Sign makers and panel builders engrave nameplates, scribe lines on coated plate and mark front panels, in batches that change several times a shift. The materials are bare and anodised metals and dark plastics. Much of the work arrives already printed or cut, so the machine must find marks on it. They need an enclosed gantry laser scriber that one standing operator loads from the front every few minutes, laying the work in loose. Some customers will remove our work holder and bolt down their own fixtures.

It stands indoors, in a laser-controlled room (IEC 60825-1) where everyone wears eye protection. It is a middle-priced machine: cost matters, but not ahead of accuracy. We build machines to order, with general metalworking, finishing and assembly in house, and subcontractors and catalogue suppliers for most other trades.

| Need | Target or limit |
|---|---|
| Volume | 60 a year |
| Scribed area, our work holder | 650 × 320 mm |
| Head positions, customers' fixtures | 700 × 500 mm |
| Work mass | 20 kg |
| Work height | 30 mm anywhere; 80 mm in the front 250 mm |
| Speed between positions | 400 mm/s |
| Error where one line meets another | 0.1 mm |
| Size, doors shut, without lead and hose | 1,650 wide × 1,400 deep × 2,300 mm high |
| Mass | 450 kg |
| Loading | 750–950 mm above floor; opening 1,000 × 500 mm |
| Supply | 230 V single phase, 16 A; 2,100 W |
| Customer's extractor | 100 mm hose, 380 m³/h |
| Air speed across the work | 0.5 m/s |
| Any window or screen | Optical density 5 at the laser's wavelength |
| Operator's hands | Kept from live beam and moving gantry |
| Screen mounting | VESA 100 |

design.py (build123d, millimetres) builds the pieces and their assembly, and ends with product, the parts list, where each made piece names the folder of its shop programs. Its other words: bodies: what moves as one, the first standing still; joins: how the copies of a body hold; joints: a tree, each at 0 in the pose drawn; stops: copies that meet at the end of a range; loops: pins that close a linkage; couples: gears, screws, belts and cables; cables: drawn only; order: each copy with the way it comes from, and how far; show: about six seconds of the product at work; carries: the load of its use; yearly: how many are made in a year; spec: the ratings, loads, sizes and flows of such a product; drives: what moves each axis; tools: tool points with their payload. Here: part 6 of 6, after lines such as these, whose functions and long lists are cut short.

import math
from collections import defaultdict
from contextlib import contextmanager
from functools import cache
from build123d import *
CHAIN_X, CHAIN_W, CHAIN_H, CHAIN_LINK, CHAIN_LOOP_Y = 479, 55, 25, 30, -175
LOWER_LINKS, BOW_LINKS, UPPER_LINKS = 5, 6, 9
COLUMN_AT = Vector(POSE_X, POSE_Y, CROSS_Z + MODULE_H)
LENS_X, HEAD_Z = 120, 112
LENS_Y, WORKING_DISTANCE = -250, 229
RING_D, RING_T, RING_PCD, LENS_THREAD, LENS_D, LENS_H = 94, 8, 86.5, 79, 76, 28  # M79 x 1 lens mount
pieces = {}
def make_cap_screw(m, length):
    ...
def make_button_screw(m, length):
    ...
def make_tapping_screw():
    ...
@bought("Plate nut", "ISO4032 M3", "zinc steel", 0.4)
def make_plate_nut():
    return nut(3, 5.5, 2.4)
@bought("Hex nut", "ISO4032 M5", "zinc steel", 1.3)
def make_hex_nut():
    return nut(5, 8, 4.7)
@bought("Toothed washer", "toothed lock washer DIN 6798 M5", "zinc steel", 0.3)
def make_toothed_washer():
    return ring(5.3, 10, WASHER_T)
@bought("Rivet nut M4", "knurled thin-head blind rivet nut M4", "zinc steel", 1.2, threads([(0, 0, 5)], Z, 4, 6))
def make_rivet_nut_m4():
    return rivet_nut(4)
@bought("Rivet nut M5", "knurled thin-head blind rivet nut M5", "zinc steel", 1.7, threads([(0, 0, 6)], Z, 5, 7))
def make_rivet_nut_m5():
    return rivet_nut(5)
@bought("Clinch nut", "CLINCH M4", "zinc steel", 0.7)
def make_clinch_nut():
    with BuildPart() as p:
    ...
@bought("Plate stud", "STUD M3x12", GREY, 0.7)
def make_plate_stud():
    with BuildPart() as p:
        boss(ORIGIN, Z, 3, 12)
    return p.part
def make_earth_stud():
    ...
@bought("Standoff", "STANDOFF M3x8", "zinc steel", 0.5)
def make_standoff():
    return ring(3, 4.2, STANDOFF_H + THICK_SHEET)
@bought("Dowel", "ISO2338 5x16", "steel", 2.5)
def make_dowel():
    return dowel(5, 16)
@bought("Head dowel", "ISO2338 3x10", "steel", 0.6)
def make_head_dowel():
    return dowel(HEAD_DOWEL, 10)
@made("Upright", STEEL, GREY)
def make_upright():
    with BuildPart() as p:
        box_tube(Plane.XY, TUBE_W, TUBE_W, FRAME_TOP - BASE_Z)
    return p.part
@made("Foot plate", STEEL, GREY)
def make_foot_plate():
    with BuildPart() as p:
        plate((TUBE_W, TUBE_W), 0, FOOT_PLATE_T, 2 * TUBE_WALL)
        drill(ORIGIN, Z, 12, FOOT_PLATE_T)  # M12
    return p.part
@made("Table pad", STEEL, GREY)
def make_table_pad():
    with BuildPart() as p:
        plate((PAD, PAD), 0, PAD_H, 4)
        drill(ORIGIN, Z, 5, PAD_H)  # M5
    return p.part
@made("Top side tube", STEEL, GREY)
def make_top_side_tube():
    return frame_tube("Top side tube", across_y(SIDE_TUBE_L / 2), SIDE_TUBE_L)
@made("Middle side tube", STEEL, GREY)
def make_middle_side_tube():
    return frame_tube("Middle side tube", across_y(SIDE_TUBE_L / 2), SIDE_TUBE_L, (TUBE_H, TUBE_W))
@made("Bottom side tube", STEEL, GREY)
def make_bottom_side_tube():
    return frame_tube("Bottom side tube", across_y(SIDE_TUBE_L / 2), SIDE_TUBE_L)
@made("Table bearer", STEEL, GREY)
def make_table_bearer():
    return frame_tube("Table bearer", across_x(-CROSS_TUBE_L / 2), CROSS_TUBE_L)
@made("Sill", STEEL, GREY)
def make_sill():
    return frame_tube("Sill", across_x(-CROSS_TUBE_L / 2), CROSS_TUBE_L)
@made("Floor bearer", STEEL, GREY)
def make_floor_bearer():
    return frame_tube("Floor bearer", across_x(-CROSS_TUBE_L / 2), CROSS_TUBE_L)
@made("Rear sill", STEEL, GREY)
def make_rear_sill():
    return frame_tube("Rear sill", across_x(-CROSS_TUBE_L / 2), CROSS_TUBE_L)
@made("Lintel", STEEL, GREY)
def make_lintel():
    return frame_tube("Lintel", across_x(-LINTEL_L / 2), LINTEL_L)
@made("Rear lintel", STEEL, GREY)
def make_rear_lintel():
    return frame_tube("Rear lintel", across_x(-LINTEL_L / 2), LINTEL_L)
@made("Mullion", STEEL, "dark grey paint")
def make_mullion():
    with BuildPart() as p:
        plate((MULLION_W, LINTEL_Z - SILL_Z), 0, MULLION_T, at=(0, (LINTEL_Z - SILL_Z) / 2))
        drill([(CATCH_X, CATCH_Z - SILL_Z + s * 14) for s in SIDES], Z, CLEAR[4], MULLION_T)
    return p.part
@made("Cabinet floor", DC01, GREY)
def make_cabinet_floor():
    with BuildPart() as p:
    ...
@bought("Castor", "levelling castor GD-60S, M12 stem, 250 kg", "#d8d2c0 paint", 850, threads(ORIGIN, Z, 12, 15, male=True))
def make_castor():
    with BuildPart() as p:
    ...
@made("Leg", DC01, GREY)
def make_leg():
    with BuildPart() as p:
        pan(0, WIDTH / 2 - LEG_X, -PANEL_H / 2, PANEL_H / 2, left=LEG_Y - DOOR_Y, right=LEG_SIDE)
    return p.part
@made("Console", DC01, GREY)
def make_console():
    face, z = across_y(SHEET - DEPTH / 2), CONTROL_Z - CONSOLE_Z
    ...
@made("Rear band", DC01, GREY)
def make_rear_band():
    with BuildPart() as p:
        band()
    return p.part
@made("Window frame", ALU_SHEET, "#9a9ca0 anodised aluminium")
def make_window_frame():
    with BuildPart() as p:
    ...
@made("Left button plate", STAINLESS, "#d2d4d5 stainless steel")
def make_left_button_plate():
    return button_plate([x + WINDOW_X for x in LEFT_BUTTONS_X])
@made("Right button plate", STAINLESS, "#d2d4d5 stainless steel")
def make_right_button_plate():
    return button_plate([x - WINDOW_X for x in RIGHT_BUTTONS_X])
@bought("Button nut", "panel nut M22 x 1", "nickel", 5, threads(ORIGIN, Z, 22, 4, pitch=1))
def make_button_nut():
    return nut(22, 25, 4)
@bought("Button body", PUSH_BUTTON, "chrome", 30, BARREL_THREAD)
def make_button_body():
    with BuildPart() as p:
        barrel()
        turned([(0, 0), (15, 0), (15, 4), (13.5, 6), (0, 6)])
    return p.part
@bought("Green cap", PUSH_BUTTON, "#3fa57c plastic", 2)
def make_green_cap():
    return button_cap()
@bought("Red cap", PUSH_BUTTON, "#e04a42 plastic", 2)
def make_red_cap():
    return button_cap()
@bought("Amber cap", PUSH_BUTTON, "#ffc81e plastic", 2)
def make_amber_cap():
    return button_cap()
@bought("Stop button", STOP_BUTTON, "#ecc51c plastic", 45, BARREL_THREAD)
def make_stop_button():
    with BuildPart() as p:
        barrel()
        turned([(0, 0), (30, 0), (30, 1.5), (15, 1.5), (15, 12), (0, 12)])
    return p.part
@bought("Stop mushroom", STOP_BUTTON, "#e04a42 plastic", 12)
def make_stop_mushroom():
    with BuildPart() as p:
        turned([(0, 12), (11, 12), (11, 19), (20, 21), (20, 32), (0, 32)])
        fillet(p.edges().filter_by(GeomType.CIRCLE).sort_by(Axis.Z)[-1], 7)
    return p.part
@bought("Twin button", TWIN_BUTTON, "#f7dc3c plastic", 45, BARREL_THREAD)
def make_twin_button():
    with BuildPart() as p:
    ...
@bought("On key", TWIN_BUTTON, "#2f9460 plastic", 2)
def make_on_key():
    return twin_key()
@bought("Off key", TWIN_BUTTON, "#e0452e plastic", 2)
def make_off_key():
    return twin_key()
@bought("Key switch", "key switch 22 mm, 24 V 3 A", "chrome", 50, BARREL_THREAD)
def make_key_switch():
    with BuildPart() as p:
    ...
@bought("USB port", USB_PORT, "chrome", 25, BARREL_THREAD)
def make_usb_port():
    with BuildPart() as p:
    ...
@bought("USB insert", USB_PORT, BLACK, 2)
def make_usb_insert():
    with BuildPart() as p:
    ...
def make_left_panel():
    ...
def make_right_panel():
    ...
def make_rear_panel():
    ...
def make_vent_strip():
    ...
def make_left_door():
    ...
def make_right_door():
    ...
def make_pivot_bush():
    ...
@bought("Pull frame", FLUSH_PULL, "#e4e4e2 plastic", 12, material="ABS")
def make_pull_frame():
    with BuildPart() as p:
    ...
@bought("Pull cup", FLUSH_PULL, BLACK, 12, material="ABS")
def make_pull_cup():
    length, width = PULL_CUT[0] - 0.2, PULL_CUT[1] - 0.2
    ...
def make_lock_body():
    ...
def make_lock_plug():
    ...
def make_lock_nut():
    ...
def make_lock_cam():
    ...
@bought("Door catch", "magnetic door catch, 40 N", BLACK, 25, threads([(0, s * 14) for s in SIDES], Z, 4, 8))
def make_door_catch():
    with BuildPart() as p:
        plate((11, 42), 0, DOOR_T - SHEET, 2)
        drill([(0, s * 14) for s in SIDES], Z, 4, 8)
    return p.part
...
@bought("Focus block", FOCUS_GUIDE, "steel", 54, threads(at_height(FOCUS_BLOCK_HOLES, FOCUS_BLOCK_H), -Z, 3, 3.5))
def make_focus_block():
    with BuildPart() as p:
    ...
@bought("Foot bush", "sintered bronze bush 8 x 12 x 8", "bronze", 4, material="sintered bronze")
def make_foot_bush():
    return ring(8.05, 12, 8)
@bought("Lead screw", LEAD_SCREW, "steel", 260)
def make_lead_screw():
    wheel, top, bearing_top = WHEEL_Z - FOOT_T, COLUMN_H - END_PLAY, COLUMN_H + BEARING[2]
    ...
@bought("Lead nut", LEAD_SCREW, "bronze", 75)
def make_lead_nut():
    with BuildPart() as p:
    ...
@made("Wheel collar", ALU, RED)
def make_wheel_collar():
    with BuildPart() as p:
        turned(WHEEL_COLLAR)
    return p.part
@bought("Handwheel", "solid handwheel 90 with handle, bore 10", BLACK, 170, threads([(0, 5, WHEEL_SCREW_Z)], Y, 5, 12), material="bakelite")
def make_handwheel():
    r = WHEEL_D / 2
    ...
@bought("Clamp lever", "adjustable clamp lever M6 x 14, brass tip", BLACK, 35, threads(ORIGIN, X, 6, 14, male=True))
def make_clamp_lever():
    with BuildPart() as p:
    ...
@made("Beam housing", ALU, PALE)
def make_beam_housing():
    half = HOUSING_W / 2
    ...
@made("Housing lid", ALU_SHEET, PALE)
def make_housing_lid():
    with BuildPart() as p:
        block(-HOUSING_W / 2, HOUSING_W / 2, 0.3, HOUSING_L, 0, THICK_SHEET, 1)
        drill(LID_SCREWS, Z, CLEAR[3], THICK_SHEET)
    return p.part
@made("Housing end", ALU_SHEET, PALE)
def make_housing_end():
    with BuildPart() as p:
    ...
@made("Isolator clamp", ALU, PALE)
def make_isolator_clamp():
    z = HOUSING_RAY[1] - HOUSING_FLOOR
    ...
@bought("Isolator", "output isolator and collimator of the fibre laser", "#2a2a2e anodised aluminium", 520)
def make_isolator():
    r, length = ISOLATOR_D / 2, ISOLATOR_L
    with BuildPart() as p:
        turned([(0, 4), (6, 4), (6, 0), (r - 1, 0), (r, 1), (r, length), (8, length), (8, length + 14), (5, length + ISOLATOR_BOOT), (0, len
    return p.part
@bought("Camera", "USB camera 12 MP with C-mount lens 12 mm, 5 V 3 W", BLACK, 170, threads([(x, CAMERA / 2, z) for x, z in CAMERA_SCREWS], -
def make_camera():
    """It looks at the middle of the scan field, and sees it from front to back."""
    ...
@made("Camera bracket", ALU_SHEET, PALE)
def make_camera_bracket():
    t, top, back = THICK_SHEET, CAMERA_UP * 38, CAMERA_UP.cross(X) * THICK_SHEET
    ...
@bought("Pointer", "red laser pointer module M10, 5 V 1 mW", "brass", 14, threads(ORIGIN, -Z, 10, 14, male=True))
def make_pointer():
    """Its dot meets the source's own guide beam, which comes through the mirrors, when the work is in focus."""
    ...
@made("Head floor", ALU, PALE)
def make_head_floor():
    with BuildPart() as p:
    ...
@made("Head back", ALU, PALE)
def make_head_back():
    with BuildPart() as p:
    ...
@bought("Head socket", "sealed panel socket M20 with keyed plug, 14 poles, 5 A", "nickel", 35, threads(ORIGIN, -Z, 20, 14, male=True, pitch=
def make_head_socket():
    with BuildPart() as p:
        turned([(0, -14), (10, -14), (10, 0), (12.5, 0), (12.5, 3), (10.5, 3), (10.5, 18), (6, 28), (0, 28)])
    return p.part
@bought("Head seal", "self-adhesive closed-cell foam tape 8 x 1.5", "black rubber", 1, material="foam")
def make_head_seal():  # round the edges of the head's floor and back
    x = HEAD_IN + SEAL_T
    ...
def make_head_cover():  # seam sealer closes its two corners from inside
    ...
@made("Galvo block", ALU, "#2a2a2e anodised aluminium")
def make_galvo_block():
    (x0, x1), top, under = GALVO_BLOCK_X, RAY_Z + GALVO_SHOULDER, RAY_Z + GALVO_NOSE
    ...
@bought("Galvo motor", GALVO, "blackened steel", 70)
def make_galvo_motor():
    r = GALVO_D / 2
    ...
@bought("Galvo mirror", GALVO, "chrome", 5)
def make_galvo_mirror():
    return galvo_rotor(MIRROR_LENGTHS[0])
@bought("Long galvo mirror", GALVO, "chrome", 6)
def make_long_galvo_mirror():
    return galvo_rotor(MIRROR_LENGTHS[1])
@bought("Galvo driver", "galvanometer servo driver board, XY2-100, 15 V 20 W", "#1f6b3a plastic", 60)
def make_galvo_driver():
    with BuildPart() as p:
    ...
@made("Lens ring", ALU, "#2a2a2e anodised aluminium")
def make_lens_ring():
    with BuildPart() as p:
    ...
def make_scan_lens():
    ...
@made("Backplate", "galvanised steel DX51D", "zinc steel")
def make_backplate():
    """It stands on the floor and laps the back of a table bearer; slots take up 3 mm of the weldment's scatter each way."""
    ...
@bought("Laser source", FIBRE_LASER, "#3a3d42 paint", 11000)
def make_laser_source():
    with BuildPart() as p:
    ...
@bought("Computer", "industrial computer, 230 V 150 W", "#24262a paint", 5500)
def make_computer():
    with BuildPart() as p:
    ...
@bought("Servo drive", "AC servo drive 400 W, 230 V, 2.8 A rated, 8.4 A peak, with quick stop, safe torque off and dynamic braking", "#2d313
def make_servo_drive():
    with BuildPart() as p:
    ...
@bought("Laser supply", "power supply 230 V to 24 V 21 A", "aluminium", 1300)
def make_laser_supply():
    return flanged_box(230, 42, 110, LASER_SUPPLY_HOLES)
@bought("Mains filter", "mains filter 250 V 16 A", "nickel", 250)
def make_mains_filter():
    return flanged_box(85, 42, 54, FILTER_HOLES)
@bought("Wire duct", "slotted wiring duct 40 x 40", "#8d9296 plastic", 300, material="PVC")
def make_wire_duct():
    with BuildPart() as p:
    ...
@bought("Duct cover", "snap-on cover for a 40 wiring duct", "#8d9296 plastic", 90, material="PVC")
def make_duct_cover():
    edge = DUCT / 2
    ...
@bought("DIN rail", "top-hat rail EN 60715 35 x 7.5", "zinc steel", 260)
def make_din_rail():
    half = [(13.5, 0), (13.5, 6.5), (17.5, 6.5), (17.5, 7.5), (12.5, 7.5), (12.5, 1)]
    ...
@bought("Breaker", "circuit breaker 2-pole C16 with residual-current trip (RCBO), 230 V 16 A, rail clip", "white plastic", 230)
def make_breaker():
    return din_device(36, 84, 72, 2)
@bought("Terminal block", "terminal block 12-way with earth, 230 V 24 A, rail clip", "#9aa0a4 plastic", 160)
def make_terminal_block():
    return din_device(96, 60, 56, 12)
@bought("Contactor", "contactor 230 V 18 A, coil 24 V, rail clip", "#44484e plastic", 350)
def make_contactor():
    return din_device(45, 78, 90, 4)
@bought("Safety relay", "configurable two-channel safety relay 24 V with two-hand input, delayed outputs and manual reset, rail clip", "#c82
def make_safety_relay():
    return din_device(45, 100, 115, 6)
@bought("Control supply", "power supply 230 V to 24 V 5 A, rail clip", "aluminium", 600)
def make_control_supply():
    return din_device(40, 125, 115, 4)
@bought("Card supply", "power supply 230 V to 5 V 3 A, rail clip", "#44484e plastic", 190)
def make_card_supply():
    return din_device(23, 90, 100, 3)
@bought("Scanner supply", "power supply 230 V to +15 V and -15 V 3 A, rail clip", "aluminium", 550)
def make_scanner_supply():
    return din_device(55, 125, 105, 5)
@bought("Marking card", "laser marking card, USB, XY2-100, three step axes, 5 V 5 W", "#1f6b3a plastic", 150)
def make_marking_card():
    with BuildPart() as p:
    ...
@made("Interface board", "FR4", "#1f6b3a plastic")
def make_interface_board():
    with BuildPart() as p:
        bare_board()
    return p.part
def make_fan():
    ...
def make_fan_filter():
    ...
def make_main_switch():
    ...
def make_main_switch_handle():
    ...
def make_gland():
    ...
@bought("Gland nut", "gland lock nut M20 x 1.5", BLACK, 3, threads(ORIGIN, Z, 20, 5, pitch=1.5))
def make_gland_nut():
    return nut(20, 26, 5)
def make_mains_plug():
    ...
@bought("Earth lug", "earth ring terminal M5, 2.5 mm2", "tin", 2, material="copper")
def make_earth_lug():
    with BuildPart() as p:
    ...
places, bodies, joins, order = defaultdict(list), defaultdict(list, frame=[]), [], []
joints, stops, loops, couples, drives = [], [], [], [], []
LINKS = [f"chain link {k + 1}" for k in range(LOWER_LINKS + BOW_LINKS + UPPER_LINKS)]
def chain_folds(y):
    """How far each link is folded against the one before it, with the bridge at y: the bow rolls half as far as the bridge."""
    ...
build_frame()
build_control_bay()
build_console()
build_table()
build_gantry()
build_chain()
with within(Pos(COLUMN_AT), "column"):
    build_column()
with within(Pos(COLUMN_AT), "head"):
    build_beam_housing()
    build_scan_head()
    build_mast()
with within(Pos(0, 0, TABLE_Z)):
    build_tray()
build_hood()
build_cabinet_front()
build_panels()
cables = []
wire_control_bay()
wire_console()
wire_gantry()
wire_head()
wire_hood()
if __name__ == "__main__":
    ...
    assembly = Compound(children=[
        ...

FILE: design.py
        *[place * make_head_cover() for place in places["Head cover"]],  # Head cover
        *[place * make_scan_lens() for place in places["Scan lens"]],  # Scan lens
        *[place * make_tray_floor() for place in places["Tray floor"]],  # Tray floor
        *[place * make_support_bar() for place in places["Support bar"]],  # Support bar
        *[place * make_front_rim() for place in places["Front rim"]],  # Front rim
        *[place * make_side_rim() for place in places["Side rim"]],  # Side rim
        *[place * make_cap_screw(4, 40) for place in places["Cap screw M4x40"]],  # Cap screw M4x40
        *[place * make_fence() for place in places["Fence"]],  # Fence
        *[place * make_fence_cap() for place in places["Fence cap"]],  # Fence cap
        *[place * make_fume_nozzle() for place in places["Fume nozzle"]],  # Fume nozzle
        *[place * make_conduit_foot() for place in places["Conduit foot"]],  # Conduit foot
        *[place * make_conduit_mast() for place in places["Conduit mast"]],  # Conduit mast
        *[place * make_conduit_clamp() for place in places["Conduit clamp"]],  # Conduit clamp
        *[place * make_cap_screw(5, 70) for place in places["Cap screw M5x70"]],  # Cap screw M5x70
        *[place * make_conduit_hanger() for place in places["Conduit hanger"]],  # Conduit hanger
        *[place * make_retractor() for place in places["Retractor"]],  # Retractor
        *[place * make_sleeve_clip() for place in places["Sleeve clip"]],  # Sleeve clip
        *[place * make_rear_threshold() for place in places["Rear threshold"]],  # Rear threshold
        *[place * make_cap_screw(4, 25) for place in places["Cap screw M4x25"]],  # Cap screw M4x25
        *[place * make_slot_nut() for place in places["Slot nut"]],  # Slot nut
        *[place * make_jamb_strip() for place in places["Jamb strip"]],  # Jamb strip
        *[place * make_hinge_leaf() for place in places["Hinge leaf"]],  # Hinge leaf
        *[place * make_side_threshold() for place in places["Side threshold"]],  # Side threshold
        *[place * make_long_rail() for place in places["Long rail"]],  # Long rail
        *[place * make_corner_bracket() for place in places["Corner bracket"]],  # Corner bracket
        *[place * make_cap_screw(5, 12) for place in places["Cap screw M5x12"]],  # Cap screw M5x12
        *[place * make_rear_pelmet() for place in places["Rear pelmet"]],  # Rear pelmet
        *[place * make_door_bumper() for place in places["Door bumper"]],  # Door bumper
        *[place * make_door_switch() for place in places["Door switch"]],  # Door switch
        *[place * make_short_rail() for place in places["Short rail"]],  # Short rail
        *[place * make_roof_rail() for place in places["Roof rail"]],  # Roof rail
        *[place * make_light_bracket() for place in places["Light bracket"]],  # Light bracket
        *[place * make_light_bar() for place in places["Light bar"]],  # Light bar
        *[place * make_side_pelmet() for place in places["Side pelmet"]],  # Side pelmet
        *[place * make_header() for place in places["Header"]],  # Header
        *[place * make_monitor_plate() for place in places["Monitor plate"]],  # Monitor plate
        *[place * make_screen() for place in places["Screen"]],  # Screen
        *[place * make_monitor() for place in places["Monitor"]],  # Monitor
        *[place * make_roof() for place in places["Roof"]],  # Roof
        *[place * make_lamp_body() for place in places["Lamp body"]],  # Lamp body
        *[place * make_lamp_lens() for place in places["Lamp lens"]],  # Lamp lens
        *[place * make_post_cap() for place in places["Post cap"]],  # Post cap
        *[place * make_handle_stile() for place in places["Handle stile"]],  # Handle stile
        *[place * make_rear_door_rail() for place in places["Rear door rail"]],  # Rear door rail
        *[place * make_cap_screw(6, 35) for place in places["Cap screw M6x35"]],  # Cap screw M6x35
        *[place * make_rear_pane() for place in places["Rear pane"]],  # Rear pane
        *[place * make_hinge_stile() for place in places["Hinge stile"]],  # Hinge stile
        *[place * make_door_handle() for place in places["Door handle"]],  # Door handle
        *[place * make_door_magnet() for place in places["Door magnet"]],  # Door magnet
        *[place * make_tapping_screw() for place in places["Tapping screw"]],  # Tapping screw
        *[place * make_hinge_pin() for place in places["Hinge pin"]],  # Hinge pin
        *[place * make_meeting_strip() for place in places["Meeting strip"]],  # Meeting strip
        *[place * make_side_door_rail() for place in places["Side door rail"]],  # Side door rail
        *[place * make_side_pane() for place in places["Side pane"]],  # Side pane
        *[place * make_vent_strip() for place in places["Vent strip"]],  # Vent strip
        *[place * make_button_screw(4, 16) for place in places["Button screw M4x16"]],  # Button screw M4x16
        *[place * make_left_door() for place in places["Left door"]],  # Left door
        *[place * make_earth_stud() for place in places["Earth stud"]],  # Earth stud
        *[place * make_pivot_bush() for place in places["Pivot bush"]],  # Pivot bush
        *[place * make_button_screw(4, 20) for place in places["Button screw M4x20"]],  # Button screw M4x20
        *[place * make_right_door() for place in places["Right door"]],  # Right door
        *[place * make_lock_plug() for place in places["Lock plug"]],  # Lock plug
        *[place * make_lock_body() for place in places["Lock body"]],  # Lock body
        *[place * make_lock_nut() for place in places["Lock nut"]],  # Lock nut
        *[place * make_lock_cam() for place in places["Lock cam"]],  # Lock cam
        *[place * make_left_panel() for place in places["Left panel"]],  # Left panel
        *[place * make_fan() for place in places["Fan"]],  # Fan
        *[place * make_fan_filter() for place in places["Fan filter"]],  # Fan filter
        *[place * make_fume_port() for place in places["Fume port"]],  # Fume port
        *[place * make_right_panel() for place in places["Right panel"]],  # Right panel
        *[place * make_main_switch_handle() for place in places["Main switch handle"]],  # Main switch handle
        *[place * make_main_switch() for place in places["Main switch"]],  # Main switch
        *[place * make_gland() for place in places["Gland"]],  # Gland
        *[place * make_rear_panel() for place in places["Rear panel"]],  # Rear panel
        *[place * make_mains_plug() for place in places["Mains plug"]],  # Mains plug
    ])


def bridge_run(start, end):
    step = 2 * CHAIN_LINK * (1 if end > start else -1)
    posed, following = chain_folds(0), LINKS[LOWER_LINKS + BOW_LINKS - 1:][:2]
    return [{"move": {"y": y} | {link: fold - posed[link] for link, fold in chain_folds(y).items() if link not in following}, "seconds": 0.16, "steady": True}
            for y in range(start + step, end + step, step)]


LENS_FACE = COLUMN_AT + Vector(LENS_X, LENS_Y, HEAD_Z - RING_T - LENS_H)

product = {
    "name": "Enclosed gantry laser scriber",
    "yearly": 60,
    "pieces": pieces,
    "bodies": dict(bodies),
    "joins": joins,
    "joints": joints,
    "stops": stops,
    "loops": loops,
    "couples": couples,
    # With screws and rotors, y moves 54 kg and x 22 kg: 5 m/s2 takes 38 and 31 % of the rated force. The two y drives are geared electronically.
    "drives": drives,
    "tools": [{"on": "Scan lens-1", "at": list(LENS_FACE), "payload_kg": 0}],  # the head carries only its own optics
    # Rails. 230 V 16 A with earth: plug, gland, main switch, RCBO (30 mA), filter, terminals. Earth leads go to lugs on the welded floor, the backplate,
    #   the table, all three panels, both cabinet doors and, through the chain, the beam.
    #   Always on: computer (which gives the monitor 12 V and the camera 5 V), control supply 24 V 5 A, card supply 5 V 3 A.
    #   Behind two contactors in series: three servo drives (2.8 A, 8.4 A peak to the motor), laser supply 24 V 21 A, scanner supply +-15 V 3 A.
    # Left, right and cross motor: drives 1, 2 and 3, each by a power lead 4 x 0.75 and an encoder lead; the cross motor's run in the chain. No holding brakes.
    # Mirror motors and their detectors: the two driver boards in the head, fed with XY2-100 and +-15 V from the marking card's plug, through the conduit.
    # Laser: 24 V lead 2 x 2.5, 25-pin lead from the card, fibre at R150 to the isolator. Camera: USB to the computer. Pointer: 5 V from the card.
    # Six limit sensors (each axis homes on one, then on the encoder's index): interface board, 24 V, and from there to the drives' limit inputs.
    #   Limits, halt button and the relay's run and ready contacts reach the card by optocouplers; so do its outputs the lamp and light bars. Fans: 24 V.
    # Stop button, key switch, on-off button, amber reset button and three door switches: safety relay. It opens the laser's interlock and orders a quick stop
    #   at once (3 mm at peak force); 0.1 s later it takes the drives' torque off and drops both contactors.
    # The front is open, so the two green buttons, 1080 apart, are a two-hand control (ISO 13851): gantry and beam are enabled only while both are held.
    "cables": cables,
    "order": order,
    "carries": [{"on": ["Support bar-1", "Front rim-1"], "newtons": 200}],  # 20 kg of work
    "show": [
        {"move": {"focus clamp": 90}, "seconds": 0.3},
        {"move": {"handwheel": 2880}, "seconds": 1.2},
        {"move": {"focus clamp": 0}, "seconds": 0.3},
        *bridge_run(0, -300),
        {"move": {"x": -200, "mirror 1": 10, "mirror 2": -10}, "seconds": 0.7},
        {"move": {"x": 280, "mirror 1": -10}, "seconds": 1.1, "steady": True},
        *bridge_run(-300, -240),
        {"move": {"x": -200, "mirror 1": 10, "mirror 2": 10}, "seconds": 1.1, "steady": True},
        {"move": {"x": 0, "mirror 1": 0, "mirror 2": 0}, "seconds": 0.7},
        *bridge_run(-240, 0),
    ],
    "spec": {"grams": 350000, "volts": 230, "watts": 2100, "mates": [["Monitor plate-1", "VESA 100"]]},
}
